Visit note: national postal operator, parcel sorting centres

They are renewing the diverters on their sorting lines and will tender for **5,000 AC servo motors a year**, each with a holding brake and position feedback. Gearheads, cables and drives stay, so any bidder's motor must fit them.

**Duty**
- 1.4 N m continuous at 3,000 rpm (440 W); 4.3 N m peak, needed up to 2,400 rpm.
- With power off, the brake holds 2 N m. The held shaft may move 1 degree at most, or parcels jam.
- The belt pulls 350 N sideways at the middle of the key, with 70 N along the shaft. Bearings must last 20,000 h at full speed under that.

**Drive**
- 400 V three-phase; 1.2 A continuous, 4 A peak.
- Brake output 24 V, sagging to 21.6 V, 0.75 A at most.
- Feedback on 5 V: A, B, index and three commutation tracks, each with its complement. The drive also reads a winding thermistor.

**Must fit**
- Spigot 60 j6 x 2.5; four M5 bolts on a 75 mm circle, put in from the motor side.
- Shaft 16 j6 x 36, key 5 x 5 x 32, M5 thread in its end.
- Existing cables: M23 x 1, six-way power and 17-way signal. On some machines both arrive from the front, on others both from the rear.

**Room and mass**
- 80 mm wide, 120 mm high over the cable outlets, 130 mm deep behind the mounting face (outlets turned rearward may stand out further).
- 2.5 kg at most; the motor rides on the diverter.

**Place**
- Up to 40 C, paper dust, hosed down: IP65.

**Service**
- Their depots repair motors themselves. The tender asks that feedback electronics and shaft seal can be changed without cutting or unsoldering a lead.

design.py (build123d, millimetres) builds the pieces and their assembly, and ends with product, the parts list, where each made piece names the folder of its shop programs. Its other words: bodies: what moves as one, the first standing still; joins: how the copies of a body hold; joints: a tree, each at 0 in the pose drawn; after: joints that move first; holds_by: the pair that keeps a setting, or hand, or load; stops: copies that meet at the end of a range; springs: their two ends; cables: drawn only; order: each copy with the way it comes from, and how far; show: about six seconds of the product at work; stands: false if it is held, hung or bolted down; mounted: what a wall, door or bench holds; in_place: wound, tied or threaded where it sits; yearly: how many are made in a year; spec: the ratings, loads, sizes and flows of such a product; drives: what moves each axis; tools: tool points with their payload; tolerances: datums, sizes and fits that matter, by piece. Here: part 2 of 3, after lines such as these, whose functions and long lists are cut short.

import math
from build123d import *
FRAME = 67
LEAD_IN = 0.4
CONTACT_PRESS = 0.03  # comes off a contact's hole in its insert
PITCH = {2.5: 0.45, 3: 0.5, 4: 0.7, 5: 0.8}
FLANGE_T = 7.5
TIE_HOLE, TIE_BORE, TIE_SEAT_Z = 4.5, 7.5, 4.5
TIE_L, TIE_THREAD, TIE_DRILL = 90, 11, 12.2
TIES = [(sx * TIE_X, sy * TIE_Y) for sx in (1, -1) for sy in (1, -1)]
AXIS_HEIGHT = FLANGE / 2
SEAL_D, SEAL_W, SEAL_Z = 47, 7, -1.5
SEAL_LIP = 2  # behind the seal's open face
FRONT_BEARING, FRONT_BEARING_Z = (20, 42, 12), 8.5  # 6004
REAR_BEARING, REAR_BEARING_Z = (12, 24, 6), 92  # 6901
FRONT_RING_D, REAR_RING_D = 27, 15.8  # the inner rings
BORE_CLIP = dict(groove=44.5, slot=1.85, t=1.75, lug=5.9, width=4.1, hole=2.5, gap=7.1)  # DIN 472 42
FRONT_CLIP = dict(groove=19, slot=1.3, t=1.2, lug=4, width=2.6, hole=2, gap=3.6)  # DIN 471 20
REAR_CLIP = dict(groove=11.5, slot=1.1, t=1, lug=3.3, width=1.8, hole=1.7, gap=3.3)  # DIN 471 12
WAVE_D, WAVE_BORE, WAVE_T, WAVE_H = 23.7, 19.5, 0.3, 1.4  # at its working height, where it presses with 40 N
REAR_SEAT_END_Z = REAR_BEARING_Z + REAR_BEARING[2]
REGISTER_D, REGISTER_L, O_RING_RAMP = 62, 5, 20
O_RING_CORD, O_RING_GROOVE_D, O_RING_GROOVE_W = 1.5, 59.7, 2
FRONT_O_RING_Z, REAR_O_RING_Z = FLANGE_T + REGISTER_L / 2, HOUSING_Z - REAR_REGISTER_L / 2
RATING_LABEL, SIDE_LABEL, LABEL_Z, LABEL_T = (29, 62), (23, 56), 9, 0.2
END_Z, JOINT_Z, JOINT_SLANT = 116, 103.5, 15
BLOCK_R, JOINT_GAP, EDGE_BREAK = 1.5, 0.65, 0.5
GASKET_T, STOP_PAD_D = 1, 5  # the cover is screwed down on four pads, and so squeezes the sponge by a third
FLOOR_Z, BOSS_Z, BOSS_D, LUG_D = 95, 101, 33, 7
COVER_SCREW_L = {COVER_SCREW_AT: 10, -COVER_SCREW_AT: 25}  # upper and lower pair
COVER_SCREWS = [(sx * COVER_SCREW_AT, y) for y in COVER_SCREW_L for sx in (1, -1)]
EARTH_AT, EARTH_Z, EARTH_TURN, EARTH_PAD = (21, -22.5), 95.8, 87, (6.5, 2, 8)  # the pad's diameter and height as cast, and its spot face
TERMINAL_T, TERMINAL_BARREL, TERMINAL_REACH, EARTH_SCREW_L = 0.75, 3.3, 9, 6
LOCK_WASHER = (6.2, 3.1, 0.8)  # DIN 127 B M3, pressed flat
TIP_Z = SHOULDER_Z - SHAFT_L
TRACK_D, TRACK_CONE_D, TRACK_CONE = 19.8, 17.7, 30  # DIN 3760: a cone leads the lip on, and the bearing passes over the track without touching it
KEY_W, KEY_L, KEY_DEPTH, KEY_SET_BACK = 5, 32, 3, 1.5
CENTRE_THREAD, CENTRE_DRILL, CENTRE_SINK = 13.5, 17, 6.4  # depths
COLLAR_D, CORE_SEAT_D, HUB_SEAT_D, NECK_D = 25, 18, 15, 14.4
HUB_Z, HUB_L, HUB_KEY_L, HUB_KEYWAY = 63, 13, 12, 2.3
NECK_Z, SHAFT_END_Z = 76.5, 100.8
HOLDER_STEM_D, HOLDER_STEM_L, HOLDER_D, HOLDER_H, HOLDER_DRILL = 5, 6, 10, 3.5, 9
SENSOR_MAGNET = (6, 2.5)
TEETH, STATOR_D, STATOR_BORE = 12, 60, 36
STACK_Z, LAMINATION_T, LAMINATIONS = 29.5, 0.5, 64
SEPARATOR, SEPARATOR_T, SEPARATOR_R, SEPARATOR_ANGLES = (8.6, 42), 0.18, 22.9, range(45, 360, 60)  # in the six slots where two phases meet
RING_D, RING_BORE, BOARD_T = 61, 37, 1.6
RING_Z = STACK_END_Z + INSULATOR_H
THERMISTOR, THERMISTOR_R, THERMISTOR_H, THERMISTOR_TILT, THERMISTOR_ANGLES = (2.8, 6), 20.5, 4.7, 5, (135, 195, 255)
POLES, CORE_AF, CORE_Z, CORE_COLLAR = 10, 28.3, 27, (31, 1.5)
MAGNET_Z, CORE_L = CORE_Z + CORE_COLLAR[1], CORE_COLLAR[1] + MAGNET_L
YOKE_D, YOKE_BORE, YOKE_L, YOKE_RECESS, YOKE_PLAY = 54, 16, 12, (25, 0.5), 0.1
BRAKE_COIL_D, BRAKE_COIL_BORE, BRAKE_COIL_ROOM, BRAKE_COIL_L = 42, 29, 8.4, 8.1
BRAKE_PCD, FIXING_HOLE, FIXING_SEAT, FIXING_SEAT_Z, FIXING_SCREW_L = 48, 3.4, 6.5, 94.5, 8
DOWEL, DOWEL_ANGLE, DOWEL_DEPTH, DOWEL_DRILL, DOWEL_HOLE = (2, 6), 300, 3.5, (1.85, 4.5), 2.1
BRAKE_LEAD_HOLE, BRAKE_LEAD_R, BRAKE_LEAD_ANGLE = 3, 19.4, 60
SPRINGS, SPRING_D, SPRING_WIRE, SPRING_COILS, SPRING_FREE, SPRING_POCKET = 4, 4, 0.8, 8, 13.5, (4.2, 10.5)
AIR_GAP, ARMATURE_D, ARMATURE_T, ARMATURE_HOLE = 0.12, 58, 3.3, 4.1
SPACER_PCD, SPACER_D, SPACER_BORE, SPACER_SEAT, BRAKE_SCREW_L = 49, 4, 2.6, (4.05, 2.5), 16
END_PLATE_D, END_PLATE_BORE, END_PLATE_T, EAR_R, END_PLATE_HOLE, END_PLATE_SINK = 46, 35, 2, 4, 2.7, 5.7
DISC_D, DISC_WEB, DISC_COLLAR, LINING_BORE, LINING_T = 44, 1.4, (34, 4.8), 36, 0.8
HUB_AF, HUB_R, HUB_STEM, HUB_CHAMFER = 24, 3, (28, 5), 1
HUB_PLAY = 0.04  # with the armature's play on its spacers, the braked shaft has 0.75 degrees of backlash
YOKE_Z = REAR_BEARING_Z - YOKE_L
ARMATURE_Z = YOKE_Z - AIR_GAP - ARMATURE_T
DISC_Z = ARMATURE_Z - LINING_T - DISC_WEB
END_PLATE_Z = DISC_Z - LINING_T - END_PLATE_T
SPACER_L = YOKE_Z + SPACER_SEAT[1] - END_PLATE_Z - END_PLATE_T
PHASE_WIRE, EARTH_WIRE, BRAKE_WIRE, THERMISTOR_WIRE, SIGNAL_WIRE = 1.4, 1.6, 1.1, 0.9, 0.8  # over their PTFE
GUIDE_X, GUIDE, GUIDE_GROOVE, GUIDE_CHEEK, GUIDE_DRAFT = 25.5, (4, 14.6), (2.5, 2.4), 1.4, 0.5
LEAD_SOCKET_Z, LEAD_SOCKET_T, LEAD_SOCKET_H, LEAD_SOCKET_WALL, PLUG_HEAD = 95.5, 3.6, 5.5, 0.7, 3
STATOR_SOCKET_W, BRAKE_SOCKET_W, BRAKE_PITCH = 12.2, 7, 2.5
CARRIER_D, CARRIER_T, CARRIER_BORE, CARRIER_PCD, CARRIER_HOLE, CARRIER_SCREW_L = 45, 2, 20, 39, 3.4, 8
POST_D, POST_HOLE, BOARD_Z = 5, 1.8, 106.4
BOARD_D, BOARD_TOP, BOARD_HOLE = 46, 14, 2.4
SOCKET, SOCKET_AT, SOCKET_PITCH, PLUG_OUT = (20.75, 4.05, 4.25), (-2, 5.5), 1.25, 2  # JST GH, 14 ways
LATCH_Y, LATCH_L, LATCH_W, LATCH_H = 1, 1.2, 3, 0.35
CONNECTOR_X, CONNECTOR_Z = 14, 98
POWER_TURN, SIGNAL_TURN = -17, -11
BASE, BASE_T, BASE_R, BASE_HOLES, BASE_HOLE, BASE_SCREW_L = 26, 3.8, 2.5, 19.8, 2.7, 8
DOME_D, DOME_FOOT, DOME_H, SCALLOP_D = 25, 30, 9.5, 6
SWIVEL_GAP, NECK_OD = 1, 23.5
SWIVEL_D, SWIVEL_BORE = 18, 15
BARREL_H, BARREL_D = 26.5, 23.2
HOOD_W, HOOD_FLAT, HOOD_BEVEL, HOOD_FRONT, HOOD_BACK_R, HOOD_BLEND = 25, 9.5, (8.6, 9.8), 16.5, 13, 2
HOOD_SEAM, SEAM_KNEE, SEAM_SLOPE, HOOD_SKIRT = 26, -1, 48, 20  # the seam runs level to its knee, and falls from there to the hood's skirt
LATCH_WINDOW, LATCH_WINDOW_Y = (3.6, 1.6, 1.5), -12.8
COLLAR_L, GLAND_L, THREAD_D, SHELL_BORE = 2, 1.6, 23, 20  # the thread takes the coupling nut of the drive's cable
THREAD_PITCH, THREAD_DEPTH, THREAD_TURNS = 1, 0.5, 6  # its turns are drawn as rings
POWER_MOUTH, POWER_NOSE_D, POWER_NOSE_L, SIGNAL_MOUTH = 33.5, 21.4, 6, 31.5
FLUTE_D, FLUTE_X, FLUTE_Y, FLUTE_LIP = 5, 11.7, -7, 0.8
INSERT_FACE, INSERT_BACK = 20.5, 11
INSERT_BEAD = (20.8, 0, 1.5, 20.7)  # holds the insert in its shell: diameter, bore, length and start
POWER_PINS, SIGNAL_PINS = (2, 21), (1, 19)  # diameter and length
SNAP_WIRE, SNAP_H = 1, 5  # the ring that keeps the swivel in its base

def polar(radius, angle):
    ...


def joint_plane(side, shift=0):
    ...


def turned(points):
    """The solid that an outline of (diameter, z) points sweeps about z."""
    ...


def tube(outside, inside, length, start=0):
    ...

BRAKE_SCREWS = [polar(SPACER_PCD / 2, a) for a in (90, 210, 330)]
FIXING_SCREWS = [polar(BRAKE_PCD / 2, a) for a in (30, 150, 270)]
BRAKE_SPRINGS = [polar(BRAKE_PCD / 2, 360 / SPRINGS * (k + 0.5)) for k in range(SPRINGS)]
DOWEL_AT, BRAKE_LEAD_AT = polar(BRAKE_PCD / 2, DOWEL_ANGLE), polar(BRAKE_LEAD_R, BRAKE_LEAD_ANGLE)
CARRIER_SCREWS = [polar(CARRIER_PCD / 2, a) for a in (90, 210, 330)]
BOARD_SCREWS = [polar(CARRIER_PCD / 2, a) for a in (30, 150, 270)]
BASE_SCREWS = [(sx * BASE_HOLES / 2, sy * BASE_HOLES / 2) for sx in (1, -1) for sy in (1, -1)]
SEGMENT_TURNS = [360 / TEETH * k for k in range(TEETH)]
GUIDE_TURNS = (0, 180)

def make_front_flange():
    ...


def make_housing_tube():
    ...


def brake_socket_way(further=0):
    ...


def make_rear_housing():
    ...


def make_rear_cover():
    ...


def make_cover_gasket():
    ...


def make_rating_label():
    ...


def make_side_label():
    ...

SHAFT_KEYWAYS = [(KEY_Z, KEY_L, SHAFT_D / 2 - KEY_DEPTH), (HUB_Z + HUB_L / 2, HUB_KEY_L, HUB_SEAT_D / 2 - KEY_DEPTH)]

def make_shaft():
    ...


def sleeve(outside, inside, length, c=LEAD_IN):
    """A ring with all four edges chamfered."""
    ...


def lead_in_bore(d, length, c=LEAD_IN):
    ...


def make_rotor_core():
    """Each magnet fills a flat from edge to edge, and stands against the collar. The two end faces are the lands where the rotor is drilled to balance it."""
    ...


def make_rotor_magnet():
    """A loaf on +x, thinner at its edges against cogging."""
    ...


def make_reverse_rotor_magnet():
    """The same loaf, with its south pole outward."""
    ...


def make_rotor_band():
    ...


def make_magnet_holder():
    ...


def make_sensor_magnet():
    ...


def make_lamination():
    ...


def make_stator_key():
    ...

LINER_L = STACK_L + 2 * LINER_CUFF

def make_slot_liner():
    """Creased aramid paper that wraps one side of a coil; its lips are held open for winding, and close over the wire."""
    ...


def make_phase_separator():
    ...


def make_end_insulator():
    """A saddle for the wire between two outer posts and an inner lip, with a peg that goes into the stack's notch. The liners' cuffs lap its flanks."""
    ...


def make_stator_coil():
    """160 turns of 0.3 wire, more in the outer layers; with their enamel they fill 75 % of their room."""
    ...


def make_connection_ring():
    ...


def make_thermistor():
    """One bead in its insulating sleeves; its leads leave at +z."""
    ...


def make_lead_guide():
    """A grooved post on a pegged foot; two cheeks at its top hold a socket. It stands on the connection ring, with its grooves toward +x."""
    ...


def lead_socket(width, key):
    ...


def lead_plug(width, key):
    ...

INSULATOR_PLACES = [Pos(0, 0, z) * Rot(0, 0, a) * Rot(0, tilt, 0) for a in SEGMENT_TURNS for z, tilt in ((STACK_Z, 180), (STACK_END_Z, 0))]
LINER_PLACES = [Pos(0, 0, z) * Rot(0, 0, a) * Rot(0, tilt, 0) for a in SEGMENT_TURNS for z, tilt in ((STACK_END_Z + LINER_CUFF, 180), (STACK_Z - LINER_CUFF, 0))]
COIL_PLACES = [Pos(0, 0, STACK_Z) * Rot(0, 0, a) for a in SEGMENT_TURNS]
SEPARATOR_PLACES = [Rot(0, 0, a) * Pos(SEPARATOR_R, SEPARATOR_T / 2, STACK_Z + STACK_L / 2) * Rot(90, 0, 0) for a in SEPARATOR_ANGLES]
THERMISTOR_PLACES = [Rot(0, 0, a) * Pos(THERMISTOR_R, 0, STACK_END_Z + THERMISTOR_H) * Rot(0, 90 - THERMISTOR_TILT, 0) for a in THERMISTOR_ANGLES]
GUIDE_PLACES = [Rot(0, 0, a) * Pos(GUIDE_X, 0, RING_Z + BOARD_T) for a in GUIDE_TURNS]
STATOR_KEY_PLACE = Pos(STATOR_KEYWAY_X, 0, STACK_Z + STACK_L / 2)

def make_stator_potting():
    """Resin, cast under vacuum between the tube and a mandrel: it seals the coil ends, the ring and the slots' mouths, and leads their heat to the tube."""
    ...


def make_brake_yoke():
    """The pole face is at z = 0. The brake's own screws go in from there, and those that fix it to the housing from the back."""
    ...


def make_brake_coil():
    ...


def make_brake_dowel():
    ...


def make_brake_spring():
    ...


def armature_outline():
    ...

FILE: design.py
def make_brake_armature():
    with BuildPart() as armature:
        with BuildSketch():
            add(armature_outline())
            Circle(YOKE_BORE / 2, mode=Mode.SUBTRACT)
            with Locations(*BRAKE_SCREWS):
                Circle(ARMATURE_HOLE / 2, mode=Mode.SUBTRACT)
        extrude(amount=ARMATURE_T)
    return armature.part


def end_plate_outline():
    with BuildSketch(mode=Mode.PRIVATE) as outline:
        Circle(END_PLATE_D / 2)
        with Locations(*BRAKE_SCREWS):
            Circle(EAR_R)
        fillet([v for v in outline.vertices() if abs(Vector(v).length - END_PLATE_D / 2) < 0.01], 3)
    return outline.sketch


def make_brake_end_plate():
    with BuildPart() as plate:
        with BuildSketch():
            add(end_plate_outline())
            Circle(END_PLATE_BORE / 2, mode=Mode.SUBTRACT)
        extrude(amount=END_PLATE_T)
        with Locations(*[Location((x, y, 0), (180, 0, 0)) for x, y in BRAKE_SCREWS]):
            CounterSinkHole(END_PLATE_HOLE / 2, END_PLATE_SINK / 2, counter_sink_angle=90)
    return plate.part


def make_brake_spacer():
    return tube(SPACER_D, SPACER_BORE, SPACER_L)


def hub_outline(play=0):
    with BuildSketch(mode=Mode.PRIVATE) as outline:
        RectangleRounded(HUB_AF + 2 * play, HUB_AF + 2 * play, HUB_R + play, rotation=45)
    return outline.sketch


def make_friction_disc():
    """The web carries a lining on each face, and the collar gives the square hole its length on the hub."""
    collar, length = DISC_COLLAR
    with BuildPart() as disc:
        add(turned([(0, -length), (collar, -length), (collar, 0), (DISC_D, 0), (DISC_D, DISC_WEB), (0, DISC_WEB)]))
        with BuildSketch(Plane.XY.offset(-length)):
            add(hub_outline(HUB_PLAY))
        extrude(amount=length + DISC_WEB, mode=Mode.SUBTRACT)
        chamfer(disc.faces().sort_by(Axis.Z)[0].inner_wires()[0].edges(), LEAD_IN)
    return disc.part


def make_friction_lining():
    return tube(DISC_D, LINING_BORE, LINING_T)


def make_brake_hub():
    """Its keyway lies on +x, under a corner of the square."""
    stem, length = HUB_STEM
    with BuildPart() as hub:
        with BuildSketch(Plane.XY.offset(length)):
            add(hub_outline())
        extrude(amount=HUB_L - length)
        chamfer(hub.faces().sort_by(Axis.Z)[-1].edges(), HUB_CHAMFER)
        add(tube(stem, 0, length))
        add(lead_in_bore(HUB_SEAT_D, HUB_L), mode=Mode.SUBTRACT)
        Box(HUB_SEAT_D / 2 + HUB_KEYWAY, KEY_W, HUB_L, align=(Align.MIN, Align.CENTER, Align.MIN), mode=Mode.SUBTRACT)
    return hub.part


def make_encoder_carrier():
    """Caps the rear bearing's seat, presses the wave spring with its spigot, and carries the board on three posts. Its notch leaves the brake's plug free."""
    with BuildPart() as carrier:
        with BuildSketch():
            Circle(CARRIER_D / 2)
            add(brake_socket_way(CARRIER_D / 2), mode=Mode.SUBTRACT)
        extrude(amount=CARRIER_T)
        with BuildSketch():
            Circle(REAR_BEARING[1] / 2 - 0.1)
        extrude(amount=REAR_SEAT_END_Z + WAVE_H - BOSS_Z, taper=1)
        with BuildSketch(Plane.XY.offset(CARRIER_T)):
            with Locations(*BOARD_SCREWS):
                Circle(POST_D / 2)
        extrude(amount=BOARD_Z - BOSS_Z - CARRIER_T, taper=1)
        with BuildSketch(Plane.XY.offset(CARRIER_T)):
            Circle(CARRIER_BORE / 2)
        extrude(amount=-2 * CARRIER_T, taper=1, mode=Mode.SUBTRACT)
        with Locations(*CARRIER_SCREWS):
            Hole(CARRIER_HOLE / 2)
        with Locations(*BOARD_SCREWS):
            Hole(POST_HOLE / 2)
    return carrier.part


def make_encoder_board():
    with BuildPart() as board:
        with BuildSketch():
            Circle(BOARD_D / 2)
            with Locations((0, BOARD_TOP)):
                Rectangle(BOARD_D, BOARD_D, align=(Align.CENTER, Align.MIN), mode=Mode.SUBTRACT)
            with Locations(*BOARD_SCREWS):
                Circle(BOARD_HOLE / 2, mode=Mode.SUBTRACT)
        extrude(amount=BOARD_T)
    return board.part


def plug_body(length):
    """Section of the encoder's plug, with its key on top."""
    with BuildPart(mode=Mode.PRIVATE) as body:
        with Locations((0, 1 - SOCKET[1] / 2, 0.6)):
            Box(SOCKET[0] - 3, length, SOCKET[2] - 1.9, align=(Align.CENTER, Align.MIN, Align.MIN))
            Box(6, length, SOCKET[2] - 1.2, align=(Align.CENTER, Align.MIN, Align.MIN))
    return body.part


def make_encoder_socket():
    with BuildPart() as socket:
        Box(*SOCKET, align=(Align.CENTER, Align.CENTER, Align.MIN))
        add(plug_body(SOCKET[1]), mode=Mode.SUBTRACT)
        with Locations((0, LATCH_Y, SOCKET[2])):
            Box(LATCH_W + 0.2, LATCH_L + 0.1, 2, align=(Align.CENTER, Align.MAX, Align.CENTER), mode=Mode.SUBTRACT)
    return socket.part


def make_encoder_plug():
    top = SOCKET[2] - 0.6
    with BuildPart() as plug:
        add(plug_body(SOCKET[1] - 1 + PLUG_OUT))
        with BuildSketch(Plane.YZ):
            Polygon((LATCH_Y - LATCH_L, top), (LATCH_Y, top), (LATCH_Y, top + LATCH_H), align=None)
        extrude(amount=LATCH_W / 2, both=True)
    return plug.part


def make_connector_base():
    with BuildPart() as base:
        with BuildSketch():
            RectangleRounded(BASE, BASE, BASE_R)
        extrude(amount=DOME_H)
        add(turned([(0, 0), (2 * BASE, 0), (2 * BASE, BASE_T), (DOME_FOOT, BASE_T), (DOME_D, DOME_H - 1), (DOME_D, DOME_H - 0.4), (DOME_D - 0.8, DOME_H), (0, DOME_H)]), mode=Mode.INTERSECT)
        with Locations(*[(x, y, BASE_T) for x, y in BASE_SCREWS]):
            Cone(SCALLOP_D / 2, SCALLOP_D / 2 - 0.3, DOME_H, align=(Align.CENTER, Align.CENTER, Align.MIN), mode=Mode.SUBTRACT)
            Hole(BASE_HOLE / 2)
        # the swivel's seat, and the grooves for its ring and the O-ring
        add(turned([(0, 0), (SWIVEL_BORE, 0), (SWIVEL_BORE, 3), (SWIVEL_D + 0.05, 3), (SWIVEL_D + 0.05, DOME_H), (0, DOME_H)]), mode=Mode.SUBTRACT)
        add(tube(SWIVEL_D + SNAP_WIRE, 0, SNAP_WIRE, SNAP_H), mode=Mode.SUBTRACT)
        add(tube(21.9, 18, 1.2), mode=Mode.SUBTRACT)
    return base.part


BARREL = Location((0, 0, BARREL_H), (90, 0, 0))  # z runs out of the mouth


def side_flutes(more=0):
    """One on each side, from its round top in the hood down to the foot of the neck; swivelled over a screw of the base, it lets the driver pass."""
    with BuildPart(mode=Mode.PRIVATE) as flutes:
        with BuildSketch():
            with Locations(Location((FLUTE_X, FLUTE_Y), 0), Location((-FLUTE_X, FLUTE_Y), 180)):
                Circle(FLUTE_D / 2 + more)
        extrude(amount=BARREL_H + HOOD_W)
    return flutes.part


def elbow_ways():
    """The way for the leads, up the neck and out through the barrel, and the window of the insert's latch."""
    with BuildPart(mode=Mode.PRIVATE) as ways:
        add(tube(SWIVEL_BORE, 0, BARREL_H + 6))
        add(BARREL * tube(SWIVEL_BORE, 0, HOOD_FRONT + 2, -2))
        add(BARREL * tube(SHELL_BORE - 3, 0, HOOD_FRONT, INSERT_BACK))
        with Locations((0, LATCH_WINDOW_Y, BARREL_H + HOOD_W / 2)):
            Box(*LATCH_WINDOW, align=(Align.CENTER, Align.CENTER, Align.MAX))
    return ways.part


def below_seam(level):
    """All that lies below the slope of the seam, between the given level in front and the hood's skirt behind."""
    slope_y = lambda z: SEAM_KNEE + (HOOD_SEAM - z) / math.tan(math.radians(SEAM_SLOPE))
    with BuildPart(mode=Mode.PRIVATE) as below:
        with BuildSketch(Plane.YZ):
            Polygon((-HOOD_W, 0), (HOOD_W, 0), (HOOD_W, HOOD_SKIRT), (slope_y(HOOD_SKIRT), HOOD_SKIRT), (slope_y(level), level), (-HOOD_W, level), align=None)
        extrude(amount=HOOD_W, both=True)
    return below.part


def hood_outside():
    """A flat top between two bevels, and round cheeks that lap the barrel; all blend into a round back that laps the neck."""
    r = HOOD_W / 2
    upper = lambda face: face.edges().filter_by(lambda e: e.center().Z > BARREL_H - r + 1)
    with BuildPart(mode=Mode.PRIVATE) as hood:
        with BuildSketch(Plane(BARREL).offset(-HOOD_W)):
            with BuildLine():
                side = Polyline((0, -r), (r, -r), (r, 0))
                TangentArc((r, 0), HOOD_BEVEL, tangent=side % 1)
                Polyline(HOOD_BEVEL, (HOOD_FLAT / 2, r), (0, r))
                mirror(about=Plane.YZ)
            make_face()
        extrude(amount=HOOD_W + HOOD_FRONT)
        with BuildSketch():
            with Locations((0, r - HOOD_BACK_R)):
                Circle(HOOD_BACK_R)
                Rectangle(2 * HOOD_BACK_R, HOOD_W, align=(Align.CENTER, Align.MAX))
        extrude(amount=BARREL_H + HOOD_W, mode=Mode.INTERSECT)
        fillet(upper(hood.faces().sort_by(Axis.Y)[-1]), HOOD_BLEND)
        chamfer(upper(hood.faces().sort_by(Axis.Y)[0]), EDGE_BREAK)
        add(below_seam(HOOD_SEAM), mode=Mode.SUBTRACT)
    return hood.part


def elbow_body():
    """Neck and barrel, cut open on the slope for wiring, with two round-topped tongues that rise into the hood's cheeks."""
    with BuildPart(mode=Mode.PRIVATE) as body:
        add(tube(NECK_OD, 0, HOOD_SEAM - DOME_H - SWIVEL_GAP, DOME_H + SWIVEL_GAP))
        add(BARREL * tube(BARREL_D, 0, HOOD_FRONT))
        add(below_seam(BARREL_H + HOOD_W / 2), mode=Mode.INTERSECT)
        add(hood_outside() & side_flutes(FLUTE_LIP))
    return body.part


def make_connector_hood():
    """Closes the elbow from above."""
    with BuildPart() as hood:
        add(hood_outside())
        for room in (side_flutes(FLUTE_LIP), elbow_body(), elbow_ways()):
            add(room, mode=Mode.SUBTRACT)
    return hood.part


def elbow(mouth):
    """mouth: the outline from the start of the thread to the shell's bore."""
    gland = HOOD_FRONT + COLLAR_L
    with BuildPart() as shell:
        add(elbow_body())
        add(side_flutes(), mode=Mode.SUBTRACT)
        add(elbow_ways(), mode=Mode.SUBTRACT)
        add(tube(SWIVEL_D, SWIVEL_BORE, DOME_H + SWIVEL_GAP - 3, 3))
        add(tube(SWIVEL_D, SWIVEL_D - 2 * SNAP_WIRE, SNAP_WIRE, SNAP_H), mode=Mode.SUBTRACT)
        add(BARREL * turned([(SHELL_BORE - 3, HOOD_FRONT), (HOOD_W - 0.4, HOOD_FRONT), (HOOD_W - 0.4, gland - 0.5), (HOOD_W - 1.4, gland), (21.4, gland), (21.4, gland + GLAND_L),
                             *mouth, (mouth[-1][0], gland), (SHELL_BORE - 3, gland)]))
        add(BARREL * tube(*INSERT_BEAD), mode=Mode.SUBTRACT)
    return shell.part


THREAD_START = HOOD_FRONT + COLLAR_L + GLAND_L


def coupling_thread(end):
    """The outline from the O-ring's gland to the last crest."""
    crests = [end - THREAD_PITCH * k for k in range(THREAD_TURNS, 0, -1)]
    turn = [(THREAD_D, 0.125), (THREAD_D - 2 * THREAD_DEPTH, 0.45), (THREAD_D - 2 * THREAD_DEPTH, 0.675), (THREAD_D, 1)]
    return [(THREAD_D, THREAD_START), *[(d, z + share * THREAD_PITCH) for z in crests for d, share in turn]]


def make_power_elbow():
    step = POWER_MOUTH - POWER_NOSE_L
    return elbow([*coupling_thread(step - 0.6), (POWER_NOSE_D, step), (POWER_NOSE_D, POWER_MOUTH - 0.5), (SHELL_BORE, POWER_MOUTH - 0.5)])


def make_signal_elbow():
    return elbow([*coupling_thread(SIGNAL_MOUTH - 1.5), (THREAD_D, SIGNAL_MOUTH - 0.6), (THREAD_D - 1.2, SIGNAL_MOUTH), (SHELL_BORE, SIGNAL_MOUTH)])


POWER_PIN_AT = [polar(5.4, a) for a in (0, 60, 120, 180, 240, 300)]
SIGNAL_PIN_AT = [*[polar(6.4, 90 + 360 / 11 * (k + 0.5)) for k in range(11)], *[polar(3.3, 90 + 72 * k) for k in range(5)], (0, 0)]


def insert(rim, bore, pins, pin_d):
    """The insulating body in a connector's mouth, with a key; z runs out of the mouth."""
    gland = HOOD_FRONT + COLLAR_L
    with BuildPart() as body:
        add(turned([(0, INSERT_BACK), (SHELL_BORE - 3, INSERT_BACK), (SHELL_BORE - 3, gland), (SHELL_BORE, gland), (SHELL_BORE, rim), (bore, rim), (bore, INSERT_FACE), (0, INSERT_FACE)]))
        add(tube(INSERT_BEAD[0], bore, *INSERT_BEAD[2:]))
        with Locations((0, bore / 2, INSERT_FACE)):
            Box(2, 1.2, rim - INSERT_FACE - 1, align=(Align.CENTER, Align.CENTER, Align.MIN))
        with Locations(*pins):
            Hole((pin_d - CONTACT_PRESS) / 2)
    return body.part


def make_power_insert():
    return insert(POWER_MOUTH, SHELL_BORE - 1.6, POWER_PIN_AT, POWER_PINS[0])


def make_signal_insert():
    return insert(SIGNAL_MOUTH - 2.5, SHELL_BORE - 1.6, SIGNAL_PIN_AT, SIGNAL_PINS[0])


def contact(d, length):
    with BuildPart() as pin:
        Cylinder(d / 2, length, align=(Align.CENTER, Align.CENTER, Align.MIN))
        fillet(pin.edges().sort_by(Axis.Z)[-1], 0.4 * d)
    return pin.part


def o_ring(bore, cord):
    with BuildPart() as ring:
        Torus((bore + cord) / 2, cord / 2)
    return ring.part


def make_swivel_ring():
    with BuildPart() as ring:
        Torus(SWIVEL_D / 2 - 0.05, SNAP_WIRE / 2, major_angle=335)
    return ring.part


def make_shaft_seal():
    """Its open side, with the lip and the garter spring round it, faces out of the motor, toward -z."""
    track, w = TRACK_D, SEAL_W
    with BuildPart() as seal:
        add(turned([(SEAL_D - 0.6, 0), (SEAL_D, 0.3), (SEAL_D, w - 0.4), (SEAL_D - 0.8, w), (track + 3, w), (track + 2.8, w - 2), (track, SEAL_LIP), (track + 3.2, 0.4), (track + 4.2, 0.4),
                    (track + 5, 0.9), (track + 5, 1.5), (track + 4.2, 1.8), (track + 4.2, w - 3), (track + 5.6, w - 1.5), (SEAL_D - 7, w - 1.5), (SEAL_D - 4, w - 3), (SEAL_D - 3.4, 0.3), (SEAL_D - 2.8, 0)]))
        with Locations((0, 0, SEAL_LIP + 0.5)):
            Torus(track / 2 + 2.6, 0.7)
    return seal.part


def bearing_inner(size, ring):
    return sleeve(ring, size[0], size[2], 0.3)


def bearing_outer(size, ring):
    """Outer ring with its two seals."""
    bore, d, w = size
    land, c = d - (ring - bore) + 1, 0.3
    return turned([(ring + 0.2, c), (land, c), (land, 0), (d - 2 * c, 0), (d, c), (d, w - c), (d - 2 * c, w), (land, w), (land, w - c), (ring + 0.2, w - c)])


def bore_circlip(groove, slot, t, lug, width, hole, gap):
    outer = groove / 2
    reach, across = outer - lug + hole, gap / 2 + hole
    turn = math.asin(across / reach)
    with BuildPart() as ring:
        with BuildSketch() as flat:
            Circle(outer + width)
            with Locations((0, -0.2 * width)):
                Circle(outer - 0.8 * width, mode=Mode.SUBTRACT)
            with Locations(Location((0, 0, 0), (0, 0, math.degrees(turn)))):
                with Locations((-gap / 4, -outer)):
                    Rectangle(2 * hole + gap / 2, 2 * lug)
            mirror(about=Plane.YZ)
            Circle(outer, mode=Mode.INTERSECT)
            Rectangle(gap, 2 * outer, align=(Align.CENTER, Align.MAX), mode=Mode.SUBTRACT)
            fillet(flat.vertices(), 0.2 * width)
            with Locations(*[(side * across, -reach * math.cos(turn)) for side in (-1, 1)]):
                Circle(hole / 2, mode=Mode.SUBTRACT)
        extrude(amount=t)
    return ring.part


def shaft_circlip(groove, slot, t, lug, width, hole, gap):
    inner, across = groove / 2, gap / 2 + hole
    with BuildPart() as ring:
        with BuildSketch() as flat:
            with Locations((0, 0.2 * width)):
                Circle(inner + 0.8 * width)
            with Locations((-across, -0.6 * inner), (across, -0.6 * inner)):
                Rectangle(2 * hole, inner + lug, align=(Align.CENTER, Align.MAX))
            Circle(inner + lug, mode=Mode.INTERSECT)
            Circle(inner, mode=Mode.SUBTRACT)
            Rectangle(gap, inner + 2 * lug, align=(Align.CENTER, Align.MAX), mode=Mode.SUBTRACT)
            fillet(flat.vertices(), 0.15 * width)
            with Locations(*[(side * across, -math.sqrt((inner + lug - hole) ** 2 - across**2)) for side in (-1, 1)]):
                Circle(hole / 2, mode=Mode.SUBTRACT)
        extrude(amount=t)
    return ring.part


def make_wave_spring():
    wave = (WAVE_H - WAVE_T) / 2
    rims = [Edge.make_spline([(*polar(d / 2, a), wave + wave * math.cos(math.radians(3 * a))) for a in range(0, 360, 10)], periodic=True) for d in (WAVE_BORE, WAVE_D)]
    with BuildPart() as spring:
        extrude(Face.make_surface_from_curves(*rims), amount=WAVE_T, dir=(0, 0, 1))
    return spring.part


def parallel_key(length):
    """Lies along z, with its underside on y = 0."""
    with BuildPart() as key:
        with BuildSketch(Plane.XZ):
            SlotOverall(length, KEY_W, rotation=90)
        extrude(amount=-KEY_W)
        chamfer(key.faces().sort_by(Axis.Y)[0].edges() + key.faces().sort_by(Axis.Y)[-1].edges(), 0.3)
    return key.part


def make_earth_terminal():
    with BuildPart() as terminal:
        with BuildSketch():
            Circle(2.85)
            Rectangle(4.8, 2.8, align=(Align.MIN, Align.CENTER))
            Circle(1.6, mode=Mode.SUBTRACT)
        extrude(amount=TERMINAL_T)
        with BuildSketch(Plane.YZ.offset(TERMINAL_REACH)):
            with Locations((0, TERMINAL_BARREL / 2)):
                Circle(TERMINAL_BARREL / 2)
                Circle(TERMINAL_BARREL / 2 - TERMINAL_T, mode=Mode.SUBTRACT)
        extrude(amount=-4.8)
    return terminal.part


def make_lock_washer():
    with BuildPart() as washer:
        add(tube(*LOCK_WASHER))
        Box(LOCK_WASHER[0], 0.4, LOCK_WASHER[0], align=(Align.MIN, Align.CENTER, Align.CENTER), mode=Mode.SUBTRACT)
    return washer.part


def screw(d, length, head, drive, top):
    """head: the head's outline from the shank on; drive: hexagon across flats, or 0 for a cross recess; top: z of its top."""
    with BuildPart() as part:
        add(turned([(0, -length), (0.78 * d, -length), (d, 0.12 * d - length), *head, (0, top)]))
        with BuildSketch(Plane.XY.offset(top)):
            if drive:
                RegularPolygon(drive / 2, 6, major_radius=False)
            else:
                Rectangle(d, 0.25 * d)
                Rectangle(0.25 * d, d)
        extrude(amount=-0.4 * d, mode=Mode.SUBTRACT)
    return part.part


def cap_screw(d, length, head, drive):
    return screw(d, length, [(d, 0), (head, 0), (head, 0.9 * d), (head - 0.2 * d, d)], drive, d)


def pan_screw(d, length, head, high, drive=0):
    return screw(d, length, [(d, 0), (head, 0), (head, 0.45 * high), (0.85 * head, 0.8 * high), (0.57 * head, high)], drive, high)


def countersunk_screw(d, length, drive):
    """ISO 10642."""
    return screw(d, length, [(d, -0.62 * d), (2.24 * d, 0)], drive, 0)


MOTOR = Location(Plane((0, 0, AXIS_HEIGHT), (-1, 0, 0), (0, 1, 0)))  # from motor coordinates to the product's
POWER_BASE, SIGNAL_BASE = [Pos(x, CONNECTOR_Z, AXIS_HEIGHT + FRAME / 2) for x in (-CONNECTOR_X, CONNECTOR_X)]
POWER, SIGNAL = POWER_BASE * Rot(0, 0, POWER_TURN), SIGNAL_BASE * Rot(0, 0, SIGNAL_TURN)
FLIP = Rot(180, 0, 0)  # a screw that goes in from the front


def at(z, spot=(0, 0), turn=0):
    return MOTOR * Pos(*spot, z) * Rot(0, 0, turn)


PHASE_SOCKET, THERMISTOR_SOCKET = [at(LEAD_SOCKET_Z, polar(GUIDE_X, a), a) for a in GUIDE_TURNS]
BRAKE_SOCKET = at(REAR_BEARING_Z, BRAKE_LEAD_AT, BRAKE_LEAD_ANGLE)

if __name__ == "__main__":
    lamination, insulator, liner, coil = make_lamination(), make_end_insulator(), make_slot_liner(), make_stator_coil()
    separator, bead, guide, magnet, reverse_magnet = make_phase_separator(), make_thermistor(), make_lead_guide(), make_rotor_magnet(), make_reverse_rotor_magnet()
    spring, spacer, lining, base, hood = make_brake_spring(), make_brake_spacer(), make_friction_lining(), make_connector_base(), make_connector_hood()
    tie_screw, base_screw = cap_screw(4, TIE_L, 7, 3), pan_screw(2.5, BASE_SCREW_L, 5, 2.1)
    brake_screw, fixing_screw = countersunk_screw(2.5, BRAKE_SCREW_L, 1.5), pan_screw(3, FIXING_SCREW_L, 5.7, 1.65, 2)
    carrier_screw, board_screw = pan_screw(3, CARRIER_SCREW_L, 5.6, 2.4), pan_screw(2.2, 6.5, 4.2, 1.8)
    short_screw, long_screw = [countersunk_screw(3, length, 2) for length in COVER_SCREW_L.values()]
    power_pin, signal_pin, base_ring, mouth_ring = contact(*POWER_PINS), contact(*SIGNAL_PINS), o_ring(18, 1.5), o_ring(21.4, GLAND_L)
    register_ring = o_ring((O_RING_GROOVE_D + REGISTER_D) / 2 - O_RING_CORD, O_RING_CORD)
    assembly = Compound(children=[
        at(0) * make_front_flange(),  # Front flange-1
        at(FLANGE_T) * make_housing_tube(),  # Housing tube-1
        at(0) * make_rear_housing(),  # Rear housing-1
        at(0) * make_rear_cover(),  # Rear cover-1
        MOTOR * Location(joint_plane(0).offset(-GASKET_T / 2)) * make_cover_gasket(),  # Cover gasket-1
        at(LABEL_Z + RATING_LABEL[1] / 2, (0, FRAME / 2)) * Rot(-90, 0, 0) * make_rating_label(),  # Rating label-1
        at(LABEL_Z + SIDE_LABEL[1] / 2, (-FRAME / 2, 0), 90) * Rot(-90, 0, 0) * make_side_label(),  # Side label-1
        *[at(TIE_SEAT_Z, spot) * FLIP * tie_screw for spot in TIES],  # Tie screw
        *[at(END_Z, spot) * short_screw for spot in COVER_SCREWS[:2]],  # Upper cover screw
        *[at(END_Z, spot) * long_screw for spot in COVER_SCREWS[2:]],  # Lower cover screw
        at(FRONT_O_RING_Z) * register_ring,  # Front O-ring-1
        at(REAR_O_RING_Z) * register_ring,  # Rear O-ring-1
        at(SEAL_Z) * make_shaft_seal(),  # Shaft seal-1
        at(FRONT_BEARING_Z) * bearing_outer(FRONT_BEARING, FRONT_RING_D),  # Front bearing outer ring-1
        at(FRONT_BEARING_Z) * bearing_inner(FRONT_BEARING, FRONT_RING_D),  # Front bearing inner ring-1
        at(REAR_BEARING_Z) * bearing_outer(REAR_BEARING, REAR_RING_D),  # Rear bearing outer ring-1
        at(REAR_BEARING_Z) * bearing_inner(REAR_BEARING, REAR_RING_D),  # Rear bearing inner ring-1
        at(FRONT_BEARING_Z - BORE_CLIP["t"]) * bore_circlip(**BORE_CLIP),  # Bore circlip-1
        at(FRONT_BEARING_Z - FRONT_CLIP["t"]) * shaft_circlip(**FRONT_CLIP),  # Front circlip-1
        at(REAR_SEAT_END_Z) * shaft_circlip(**REAR_CLIP),  # Rear circlip-1
        at(REAR_SEAT_END_Z) * make_wave_spring(),  # Wave spring-1
        at(0) * make_shaft(),  # Shaft-1
        at(SHAFT_KEYWAYS[0][0], (0, SHAFT_KEYWAYS[0][2])) * parallel_key(KEY_L),  # Shaft key-1
        at(SHAFT_KEYWAYS[1][0], (0, SHAFT_KEYWAYS[1][2])) * parallel_key(HUB_KEY_L),  # Hub key-1
        at(CORE_Z) * make_rotor_core(),  # Rotor core-1
        *[at(MAGNET_Z, turn=360 / POLES * k) * magnet for k in range(0, POLES, 2)],  # Rotor magnet
        *[at(MAGNET_Z, turn=360 / POLES * k) * reverse_magnet for k in range(1, POLES, 2)],  # Reverse rotor magnet
        at(MAGNET_Z) * make_rotor_band(),  # Rotor band-1
        at(SHAFT_END_Z) * make_magnet_holder(),  # Magnet holder-1
        at(SHAFT_END_Z + HOLDER_H - SENSOR_MAGNET[1]) * make_sensor_magnet(),  # Sensor magnet-1
        *[at(STACK_Z + LAMINATION_T * k, turn=a) * lamination for a in SEGMENT_TURNS for k in range(LAMINATIONS)],  # Lamination
        *[MOTOR * place * insulator for place in INSULATOR_PLACES],  # End insulator
        *[MOTOR * place * liner for place in LINER_PLACES],  # Slot liner
        *[MOTOR * place * coil for place in COIL_PLACES],  # Stator coil
        *[MOTOR * place * separator for place in SEPARATOR_PLACES],  # Phase separator
        *[MOTOR * place * bead for place in THERMISTOR_PLACES],  # Thermistor
        at(RING_Z) * make_connection_ring(),  # Connection ring-1

        *[MOTOR * place * guide for place in GUIDE_PLACES],  # Lead guide
        MOTOR * STATOR_KEY_PLACE * make_stator_key(),  # Stator key-1
        at(0) * make_stator_potting(),  # Stator potting-1
        PHASE_SOCKET * lead_socket(STATOR_SOCKET_W, 1),  # Phase socket-1
        PHASE_SOCKET * lead_plug(STATOR_SOCKET_W, 1),  # Phase plug-1
        THERMISTOR_SOCKET * lead_socket(STATOR_SOCKET_W, -1),  # Thermistor socket-1
        THERMISTOR_SOCKET * lead_plug(STATOR_SOCKET_W, -1),  # Thermistor plug-1
        BRAKE_SOCKET * lead_socket(BRAKE_SOCKET_W, 1),  # Brake socket-1
        BRAKE_SOCKET * lead_plug(BRAKE_SOCKET_W, 1),  # Brake plug-1
        at(YOKE_Z) * make_brake_yoke(),  # Brake yoke-1
        at(YOKE_Z + BRAKE_COIL_ROOM - BRAKE_COIL_L) * make_brake_coil(),  # Brake coil-1
        *[at(YOKE_Z - AIR_GAP, spot) * spring for spot in BRAKE_SPRINGS],  # Brake spring
        *[at(END_PLATE_Z + END_PLATE_T, spot) * spacer for spot in BRAKE_SCREWS],  # Brake spacer
        at(ARMATURE_Z) * make_brake_armature(),  # Brake armature-1
        at(DISC_Z) * make_friction_disc(),  # Friction disc-1
        *[at(z) * lining for z in (DISC_Z - LINING_T, DISC_Z + DISC_WEB)],  # Friction lining
        at(END_PLATE_Z) * make_brake_end_plate(),  # Brake end plate-1
        at(HUB_Z, turn=90) * make_brake_hub(),  # Brake hub-1
        *[at(END_PLATE_Z, spot) * FLIP * brake_screw for spot in BRAKE_SCREWS],  # Brake screw
        at(REAR_BEARING_Z - DOWEL_DEPTH, DOWEL_AT) * make_brake_dowel(),  # Brake dowel-1
        *[at(FIXING_SEAT_Z, spot) * fixing_screw for spot in FIXING_SCREWS],  # Brake fixing screw
        at(BOSS_Z) * make_encoder_carrier(),  # Encoder carrier-1
        *[at(BOSS_Z + CARRIER_T, spot) * carrier_screw for spot in CARRIER_SCREWS],  # Carrier screw
        at(BOARD_Z) * make_encoder_board(),  # Encoder board-1
        *[at(BOARD_Z + BOARD_T, spot) * board_screw for spot in BOARD_SCREWS],  # Board screw
        at(BOARD_Z + BOARD_T, SOCKET_AT) * make_encoder_socket(),  # Encoder socket-1
        at(BOARD_Z + BOARD_T, SOCKET_AT) * make_encoder_plug(),  # Encoder plug-1
        at(EARTH_Z, EARTH_AT, EARTH_TURN) * make_earth_terminal(),  # Earth terminal-1
        at(EARTH_Z + TERMINAL_T, EARTH_AT) * make_lock_washer(),  # Earth washer-1
        at(EARTH_Z + TERMINAL_T + LOCK_WASHER[2], EARTH_AT) * pan_screw(3, EARTH_SCREW_L, 5.6, 2.4),  # Earth screw-1
        POWER_BASE * base,  # Power connector base-1
        POWER * make_power_elbow(),  # Power connector elbow-1
        POWER * hood,  # Power connector hood-1
        POWER * BARREL * make_power_insert(),  # Power connector insert-1
        *[POWER * BARREL * Pos(*spot, INSERT_BACK) * power_pin for spot in POWER_PIN_AT],  # Power contact
        SIGNAL_BASE * base,  # Signal connector base-1
        SIGNAL * make_signal_elbow(),  # Signal connector elbow-1
        SIGNAL * hood,  # Signal connector hood-1
        SIGNAL * BARREL * make_signal_insert(),  # Signal connector insert-1
        *[SIGNAL * BARREL * Pos(*spot, INSERT_BACK) * signal_pin for spot in SIGNAL_PIN_AT],  # Signal contact
        POWER * Pos(0, 0, SNAP_H + SNAP_WIRE / 2) * make_swivel_ring(),  # Power connector ring-1
        SIGNAL * Pos(0, 0, SNAP_H + SNAP_WIRE / 2) * make_swivel_ring(),  # Signal connector ring-1
        *[place * BARREL * Pos(0, 0, THREAD_START - GLAND_L / 2) * mouth_ring for place in (POWER, SIGNAL)],  # Coupling O-ring
        *[place * Pos(0, 0, 0.6) * base_ring for place in (POWER_BASE, SIGNAL_BASE)],  # Base O-ring
        *[place * Pos(*spot, BASE_T) * base_screw for place in (POWER_BASE, SIGNAL_BASE) for spot in BASE_SCREWS],  # Connector screw
    ])


def names(piece, count, first=1):
    return [f"{piece}-{k}" for k in range(first, first + count)]


def made(folder, material, finish, **more):
    return {"folder": folder, "material": material, "finish": finish, **more}


def bought(name, material, finish, grams, **more):
    return {"bought": name, "material": material, "finish": finish, "grams": grams, **more}


def point(place, spot=(0, 0, 0)):
    return list((place * Pos(spot)).position)


def lead(place, spot, way, body="frame"):
    """A point on a cable, and its direction there."""
    return [body, point(place, spot), list(Vector(point(place, Vector(way).normalized())) - Vector(point(place)))]


def to_contact(place, body, pin):
    """Up through a connector's neck, and round to the back of a contact."""
    x, y = pin
    neck = 0.5 * y + 1
    bend = neck + SWIVEL_BORE / 2 - 1
    return [*[lead(place, (0.9 * x, neck, z), (0, 0, 1), body) for z in (DOME_H + 2, BARREL_H + y - bend)],
            *[lead(place * BARREL, (x, y, z), (0, 0, 1), body) for z in (bend - neck, INSERT_BACK)]]


def top_wall(side, x, z):
    """In the hole under the power connector (side 1) or the signal connector (-1)."""
    return lead(MOTOR, (side * CONNECTOR_X + x, FRAME / 2 - 2, CONNECTOR_Z + z), (0, 1, 0))


def cable(d, colour, *through):
    return {"d": d, "finish": f"{colour} plastic", "through": list(through)}


def up_the_guide(hole):
    """From its hole in the connection ring into a groove of the lead guide, where it is bonded, and on to the socket."""
    x, y = hole
    groove = math.copysign(GUIDE_X + 0.4, x)
    return [lead(MOTOR, spot, (0, 0, 1)) for spot in ((x, y, RING_Z + BOARD_T), (groove, y, YOKE_Z - 1), (groove, y, LEAD_SOCKET_Z))]


def from_stator_plug(side, y, x, z):
    """Out of the plug, in a bow under the cover, and forward into the hole under its connector."""
    top, bow = LEAD_SOCKET_Z + LEAD_SOCKET_H + PLUG_HEAD, 6.2 - 0.4 * y
    return [lead(MOTOR, (side * GUIDE_X, y, top), (0, 0, 1)), lead(MOTOR, (side * (GUIDE_X - 0.3), y + bow, top + bow), (-0.1 * side, 1, 0)),
            lead(MOTOR, (side * (CONNECTOR_X + 7) + x / 2, 18.5, top + bow / 2 - 1.5 + z / 3), (-0.6 * side, 0.8, -0.7)), top_wall(side, x, z)]


def phase_leads(hole, x, z, pin, colour):
    return [cable(PHASE_WIRE, colour, *up_the_guide(hole)), cable(PHASE_WIRE, colour, *from_stator_plug(1, hole[1], x, z), *to_contact(POWER, "power elbow", POWER_PIN_AT[pin]))]


def brake_leads(side, x, z, pin, colour):
    way = side * BRAKE_PITCH / 2
    inside = [lead(BRAKE_SOCKET, (0, way / 2, level), (0, 0, 1)) for level in (BRAKE_COIL_ROOM - YOKE_L, 0)]
    outside = [lead(BRAKE_SOCKET, (0, way, LEAD_SOCKET_H + PLUG_HEAD), (0, 0, 1)), lead(BRAKE_SOCKET, (3.5, way, LEAD_SOCKET_H + PLUG_HEAD + 3.5), (1, 0, 0)),
               top_wall(1, x, z), *to_contact(POWER, "power elbow", POWER_PIN_AT[pin])]
    return [cable(BRAKE_WIRE, colour, *inside), cable(BRAKE_WIRE, colour, *outside)]


def earth_lead():
    terminal = at(EARTH_Z, EARTH_AT, EARTH_TURN)
    return cable(EARTH_WIRE, "green", lead(terminal, (TERMINAL_REACH, 0, TERMINAL_BARREL / 2), (1, 0, 0)), lead(MOTOR, (21.8, 6, 98), (0, 1, 0)),
                 lead(MOTOR, (18.6, 22, 97.2), (-0.2, 1, -0.1)), top_wall(1, 3, -1.5), *to_contact(POWER, "power elbow", POWER_PIN_AT[2]))


def round_stator(r, angle, z, way):
    return lead(MOTOR, (*polar(r, angle), z), (*polar(way, angle + 90), 0))


def bead_end(k, level, way):
    """Where the upper (level 1) or lower (-1) lead leaves a thermistor bead; way is 1 going out and -1 coming in."""
    return lead(MOTOR * THERMISTOR_PLACES[k], (-level * THERMISTOR_WIRE / 2, 0, THERMISTOR[1]), (0, 0, way))


def thermistor_link(k, levels):
    """Joins a bead to the next in series, behind the insulators' posts."""
    first, last, z = THERMISTOR_ANGLES[k], THERMISTOR_ANGLES[k + 1], RING_Z - 1
    return cable(THERMISTOR_WIRE, "black", bead_end(k, levels[0], 1), *[round_stator(STATOR_D / 2, a, z, 1) for a in (first + 7, (first + last) / 2, last - 7)], bead_end(k + 1, levels[1], -1))


def thermistor_leads(k, way, hole, x, z, pin):
    """From an outer bead round to its hole in the ring and up the guide, and from the plug to the signal connector."""
    r, angle, low = math.hypot(*hole), math.degrees(math.atan2(hole[1], hole[0])) % 360, RING_Z - 3.5
    inside = [bead_end(k, -1, 1), round_stator(r + 0.9, THERMISTOR_ANGLES[k] + 7 * way, low + 1.7, way), round_stator(r, (THERMISTOR_ANGLES[k] + angle) / 2, low + 0.4, way),
              round_stator(r, angle - 7 * way, low, way), lead(MOTOR, (*hole, RING_Z), (0, 0, 1)), *up_the_guide(hole)]
    return [cable(THERMISTOR_WIRE, "white", *inside), cable(THERMISTOR_WIRE, "white", *from_stator_plug(-1, hole[1], x, z), *to_contact(SIGNAL, "signal elbow", SIGNAL_PIN_AT[pin]))]


def encoder_lead(way, pin):
    x, z = SOCKET_AT[0] + SOCKET_PITCH * (7.5 - way), BOARD_Z + BOARD_T + 1.8
    hole = (0.6 * (7.5 - way), 2.2 + 0.8 * (-1) ** way)
    middle = (-CONNECTOR_X + hole[0] + x) / 2, 21, (CONNECTOR_Z + hole[1] + z) / 2 + 1
    through = [lead(MOTOR, (x, SOCKET_AT[1] + SOCKET[1] / 2 + PLUG_OUT, z), (0, 1, 0)), lead(MOTOR, (x, BOARD_TOP - 1, z), (0, 1, 0)),
               lead(MOTOR, middle, (middle[0] - x, 2.5, middle[2] - z)), top_wall(-1, *hole), *to_contact(SIGNAL, "signal elbow", SIGNAL_PIN_AT[pin - 1])]
    return cable(SIGNAL_WIRE, "grey", *through)


def put(copies, way, travel):
    return {"put": [copies] if isinstance(copies, str) else copies, "from": way, "travel": travel}


FRONT, REAR, UP = [0, -1, 0], [0, 1, 0], [0, 0, 1]
STACKS = [names("Lamination", LAMINATIONS, 1 + LAMINATIONS * k) for k in range(TEETH)]
POWER_PARTS = ["Power connector elbow-1", "Power connector hood-1", "Power connector insert-1", "Power connector ring-1", *names("Power contact", len(POWER_PIN_AT))]
SIGNAL_PARTS = ["Signal connector elbow-1", "Signal connector hood-1", "Signal connector insert-1", "Signal connector ring-1", *names("Signal contact", len(SIGNAL_PIN_AT))]
MAGNETS = [copy for pair in zip(names("Rotor magnet", POLES // 2), names("Reverse rotor magnet", POLES // 2)) for copy in pair]
COILS, SEPARATORS, BEADS = names("Stator coil", TEETH), names("Phase separator", len(SEPARATOR_ANGLES)), names("Thermistor", len(THERMISTOR_ANGLES))
GUIDES, LININGS = names("Lead guide", len(GUIDE_TURNS)), names("Friction lining", 2)


def segment_steps(k):
    return {"group": f"segment {k + 1}", "steps": [
        {"put": STACKS[k][:1]}, *[put(copy, REAR, 2) for copy in STACKS[k][1:]],
        *[put(f"Slot liner-{2 * k + 1 + n}", REAR, LINER_L + 5) for n in (0, 1)],
        put(f"End insulator-{2 * k + 1}", FRONT, 8), put(f"End insulator-{2 * k + 2}", REAR, 8), {"put": [COILS[k]], "in_place": "wound"}]}


def outward(angle):
    return list(Vector(point(MOTOR, (*polar(1, angle), 0))) - Vector(point(MOTOR)))


POWER_UNIT = "M23 rotatable angled power receptacle, 6 pins, 630 V 28 A, IP67, with friction swivel"
SIGNAL_UNIT = "M23 rotatable angled signal receptacle, 17 pins, 125 V 3.6 A, IP67, with friction swivel"
STATOR_PLUGS, BRAKE_PLUGS = "3 ways, pitch 4, 630 V 5 A, 125 C", "2 ways, pitch 2.5, 250 V 3 A, 125 C"
POWER_RANGE, SIGNAL_RANGE = [-189, 43], [-15, 217]  # each swivels until it meets the other, when that points out to its side

product = {
    "name": "AC servo motor, 67 mm frame, with brake and encoder",
    "yearly": 5000,
    "pieces": {
        "Front flange": made("front_flange", "aluminium A380", "aluminium"),
        "Housing tube": made("housing_tube", "aluminium 6063-T6", "black paint"),
        "Rear housing": made("rear_housing", "aluminium A380", "aluminium"),
        "Rear cover": made("rear_cover", "aluminium A380", "aluminium"),
        "Cover gasket": made("cover_gasket", "foam", "black rubber"),  # closed-cell silicone sponge
        "Rating label": made("rating_label", "PET", "#d8d8dc plastic"),
        "Side label": made("side_label", "PET", "#38383a plastic"),
        "Shaft": made("shaft", "steel C45", "bright steel", threads=[{"male": False, "d": 5, "pitch": PITCH[5], "from": [0, 0, TIP_Z], "to": [0, 0, TIP_Z + CENTRE_THREAD]}]),
        "Rotor core": made("rotor_core", "free-cutting steel 11SMnPb30", "bright steel"),
        "Magnet holder": made("magnet_holder", "brass C360", "brass"),
        "Lamination": made("lamination", "electrical steel M400-50A", "grey steel"),
        "End insulator": made("end_insulator", "PBT-GF30 V0", "#e6dcc0 plastic"),
        "Slot liner": made("slot_liner", "fabric", "#e8dcb8 plastic"),  # aramid paper, a calendered nonwoven for 220 C
        "Phase separator": made("phase_separator", "fabric", "#e8dcb8 plastic"),  # the same paper, thinner
        "Lead guide": made("lead_guide", "PBT-GF30 V0", "black plastic"),
        "Connection ring": made("connection_ring", "FR4", "green"),
        "Brake yoke": made("brake_yoke", "free-cutting steel 11SMnPb30", "zinc steel"),
        "Brake armature": made("brake_armature", "steel DC01", "grey steel"),
        "Brake end plate": made("brake_end_plate", "steel DC01", "grey steel"),
        "Brake spacer": made("brake_spacer", "stainless steel 303", "stainless steel"),
        "Brake spring": made("brake_spring", "spring steel", "bright steel"),
        "Brake hub": made("brake_hub", "steel C45", "bright steel"),
        "Friction disc": made("friction_disc", "aluminium 7075-T6", "grey aluminium"),
        "Encoder carrier": made("encoder_carrier", "PBT-GF30 V0", "black plastic"),
        "Encoder board": made("encoder_board", "FR4", "green"),
        "Stator coil": bought("enamelled copper winding wire 0.3, grade 2, class H, 160 turns", "copper", "copper", 9.4),
        "Stator potting": bought("epoxy potting resin, mineral filled, class H", "epoxy", "#3a2a22 plastic", 26),
        "Brake coil": bought("enamelled copper winding wire 0.224, grade 1, 790 turns, 24 V 15 W", "copper", "copper", 31),
        "Friction lining": bought("holding brake lining, ring 44 x 36 x 0.8, resin-bonded aramid fibre, static friction on steel 0.4 or more", "aramid fibre", "#4a4034 plastic", 0.8),
        "Rotor magnet": bought("neodymium loaf magnet N45UH, 9.1 x 3 x 34, north pole on the crown, marked red", "neodymium", "nickel", 6.3),
        "Reverse rotor magnet": bought("neodymium loaf magnet N45UH, 9.1 x 3 x 34, south pole on the crown, marked blue", "neodymium", "nickel", 6.3),
        "Rotor band": bought("aramid banding tape with epoxy, 0.3", "aramid fibre", "#c9a63c plastic", 1.5),
        "Sensor magnet": bought("neodymium disc magnet N35SH, 6 x 2.5, magnetised across its diameter", "neodymium", "nickel", 0.5),
        "Thermistor": bought("bead of a triple PTC thermistor 145 C, DIN 44082, sleeves and leads with reinforced insulation, tested at 4 kV", "ceramic", "blue plastic", 0.1),
        "Front bearing outer ring": {"bought": "BEARING 6004"},
        "Front bearing inner ring": {"bought": "BEARING 6004"},
        "Rear bearing outer ring": {"bought": "BEARING 6901"},
        "Rear bearing inner ring": {"bought": "BEARING 6901"},
        "Shaft seal": bought("rotary shaft seal 20 x 47 x 7, type A, FKM", "rubber FKM", "#58362e rubber", 14),
        "Bore circlip": bought("bore circlip DIN 472 42 x 1.75, groove 44.5 x 1.85", "spring steel", "blackened spring steel", 5.4, flexible=True),
        "Front circlip": bought("shaft circlip DIN 471 20 x 1.2, groove 19 x 1.3", "spring steel", "blackened spring steel", 1.3, flexible=True),
        "Rear circlip": bought("shaft circlip DIN 471 12 x 1, groove 11.5 x 1.1", "spring steel", "blackened spring steel", 0.5, flexible=True),
        "Wave spring": bought("wave spring washer for bearing 6901, 23.7 x 19.5 x 0.3, 40 N", "spring steel", "bright steel", 0.3, flexible=True),
        "Shaft key": bought("parallel key DIN6885 A 5 x 5 x 32, steel C45", "steel C45", "bright steel", 6),
        "Hub key": bought("parallel key DIN6885 A 5 x 5 x 12, bright C45", "steel C45", "bright steel", 2.1),
        "Stator key": bought("parallel key DIN6885 B 2 x 2 x 20, square ends", "steel C45", "bright steel", 0.6),
        "Brake dowel": {"bought": "ISO2338 2x6"},
        "Front O-ring": {"bought": "ORING 59x1.5", "material": "rubber FKM"},
        "Rear O-ring": {"bought": "ORING 59x1.5", "material": "rubber FKM"},
        "Base O-ring": {"bought": "ORING 18x1.5", "material": "rubber FKM"},
        "Coupling O-ring": {"bought": "ORING 21.4x1.6", "material": "rubber FKM"},
        # Every screw in metal but the earth's is set with threadlocker, which isn't drawn
        "Tie screw": {"bought": "ISO4762 M4x90", "finish": "zinc steel"},
        "Upper cover screw": {"bought": "ISO10642 M3x10", "finish": "zinc steel"},
        "Lower cover screw": {"bought": "ISO10642 M3x25", "finish": "zinc steel"},
        "Brake screw": {"bought": "ISO10642 M2.5x16"},
        "Brake fixing screw": {"bought": "ISO7380 M3x8"},
        "Carrier screw": {"bought": "ISO7045 M3x8"},
        "Board screw": {"bought": "TAPPING 2.2x6.5"},
        "Earth screw": {"bought": "ISO7045 M3x6"},
        "Earth washer": bought("spring lock washer M3, DIN 127 B, 3.1 x 6.2 x 0.8", "spring steel", "zinc steel", 0.1),
        "Connector screw": {"bought": "ISO7045 M2.5x8", "finish": "zinc steel"},
        "Earth terminal": bought("crimp ring terminal M3, bare, 0.5-1.5 mm2", "copper, tinned", "tin", 0.4),
        "Encoder socket": bought("JST GH socket SM14B-GHS-TB, 14 ways, keyed", "PA6", "#efe8d2 plastic", 0.5),
        "Encoder plug": bought("JST GH plug GHR-14V-S, 14 ways, keyed, with latch", "PBT-GF30", "white plastic", 0.4),
        "Phase socket": bought(f"crimp socket, key A, {STATOR_PLUGS}", "PPS-GF40", "orange plastic", 0.5),
        "Phase plug": bought(f"crimp plug with latch, key A, {STATOR_PLUGS}", "PBT-GF30", "orange plastic", 0.6),
        "Thermistor socket": bought(f"crimp socket, key B, {STATOR_PLUGS}", "PPS-GF40", "white plastic", 0.4),
        "Thermistor plug": bought(f"crimp plug with latch, key B, {STATOR_PLUGS}", "PBT-GF30", "white plastic", 0.5),
        "Brake socket": bought(f"crimp socket, keyed, {BRAKE_PLUGS}", "PPS-GF40", "black plastic", 0.3),
        "Brake plug": bought(f"crimp plug with latch, keyed, {BRAKE_PLUGS}", "PBT-GF30", "black plastic", 0.3),
        "Power connector base": bought(POWER_UNIT, "zinc", "zinc", 19),
        "Power connector elbow": bought(POWER_UNIT, "zinc", "zinc", 42),
        "Power connector hood": bought(POWER_UNIT, "zinc", "chrome", 28),
        "Power connector insert": bought(POWER_UNIT, "PA6-GF30 V0", "#6e2616 plastic", 3.5),
        "Power connector ring": bought(POWER_UNIT, "stainless spring steel 301", "stainless steel", 0.3, flexible=True),
        "Power contact": bought(POWER_UNIT, "brass C360", "gold", 0.5),
        "Signal connector base": bought(SIGNAL_UNIT, "zinc", "zinc", 19),
        "Signal connector elbow": bought(SIGNAL_UNIT, "zinc", "zinc", 42),
        "Signal connector hood": bought(SIGNAL_UNIT, "zinc", "chrome", 28),
        "Signal connector insert": bought(SIGNAL_UNIT, "PA6-GF30 V0", "#7fa06a plastic", 3),
        "Signal connector ring": bought(SIGNAL_UNIT, "stainless spring steel 301", "stainless steel", 0.3, flexible=True),
        "Signal contact": bought(SIGNAL_UNIT, "brass C360", "gold", 0.1),
    },
    "bodies": {
        "frame": ["Housing tube-1"],
        "rotor": ["Shaft-1", "Shaft key-1", "Hub key-1", "Rotor core-1", *MAGNETS, "Rotor band-1", "Brake hub-1", "Magnet holder-1", "Sensor magnet-1",
                  "Front bearing inner ring-1", "Rear bearing inner ring-1", "Front circlip-1", "Rear circlip-1",
                  "Friction disc-1", *LININGS],  # the disc also floats along the hub within the air gap
        "armature": ["Brake armature-1"],
        "power elbow": [*POWER_PARTS, "Coupling O-ring-1"],
        "signal elbow": [*SIGNAL_PARTS, "Coupling O-ring-2"],
    },
    "joins": [
        *[[a, b, "glue"] for stack in STACKS for a, b in zip(stack, stack[1:])],  # bonding varnish
        *[[copy, "Stator potting-1", "glue"] for copy in ["Housing tube-1", *[stack[0] for stack in STACKS], *names("End insulator", 2 * TEETH), *names("Slot liner", 2 * TEETH),
                                                          *COILS, *SEPARATORS, *BEADS, *GUIDES, "Connection ring-1", "Stator key-1"]],
        ["Phase socket-1", GUIDES[0], "glue"], ["Thermistor socket-1", GUIDES[1], "glue"], ["Brake socket-1", "Brake yoke-1", "glue"],
        *[[f"{name} plug-1", f"{name} socket-1", "snap"] for name in ("Phase", "Thermistor", "Brake", "Encoder")],
        *[[copy, "Connection ring-1", "solder"] for copy in COILS],
        ["Rotor core-1", "Shaft-1", "press"], ["Brake hub-1", "Shaft-1", "press"], ["Magnet holder-1", "Shaft-1", "glue"], ["Shaft key-1", "Shaft-1", "press"],
        ["Front bearing inner ring-1", "Shaft-1", "press"], ["Rear bearing inner ring-1", "Shaft-1", "press"], ["Shaft seal-1", "Front flange-1", "press"],
        *[[copy, other, "glue"] for copy in MAGNETS for other in ("Rotor core-1", "Rotor band-1")], ["Sensor magnet-1", "Magnet holder-1", "glue"],
        ["Brake coil-1", "Brake yoke-1", "glue"], ["Brake dowel-1", "Brake yoke-1", "press"], *[[copy, "Friction disc-1", "glue"] for copy in LININGS], ["Encoder socket-1", "Encoder board-1", "solder"],
        *[[copy, parts[2], "press"] for parts in (POWER_PARTS, SIGNAL_PARTS) for copy in parts if "contact" in copy],  # crimped to their leads, they click into the insert
        ["Rating label-1", "Housing tube-1", "glue"], ["Side label-1", "Housing tube-1", "glue"],
    ],
    "joints": [
        {"name": "shaft", "type": "hinge", "on": "frame", "moves": "rotor", "at": point(MOTOR), "axis": REAR},
        {"name": "brake", "type": "slide", "on": "frame", "moves": "armature", "at": point(at(ARMATURE_Z)), "axis": REAR, "range": [0, AIR_GAP]},
        {"name": "power swivel", "type": "hinge", "on": "frame", "moves": "power elbow", "at": point(POWER), "axis": UP, "range": POWER_RANGE,
         "after": {"signal swivel": 90 - SIGNAL_TURN}, "holds_by": ["Power connector base-1", "Power connector elbow-1"]},
        {"name": "signal swivel", "type": "hinge", "on": "frame", "moves": "signal elbow", "at": point(SIGNAL), "axis": UP, "range": SIGNAL_RANGE,
         "after": {"power swivel": -90 - POWER_TURN}, "holds_by": ["Signal connector base-1", "Signal connector elbow-1"]},
    ],
    "stops": [{"joint": "brake", "at": 0, "between": ["Brake armature-1", LININGS[1]]}, {"joint": "brake", "at": AIR_GAP, "between": ["Brake armature-1", "Brake yoke-1"]}],
    "springs": [{"copy": f"Brake spring-{k + 1}", "from": ["armature", point(at(YOKE_Z - AIR_GAP, spot))], "to": ["frame", point(at(YOKE_Z + SPRING_POCKET[1], spot))]}
                for k, spot in enumerate(BRAKE_SPRINGS)],
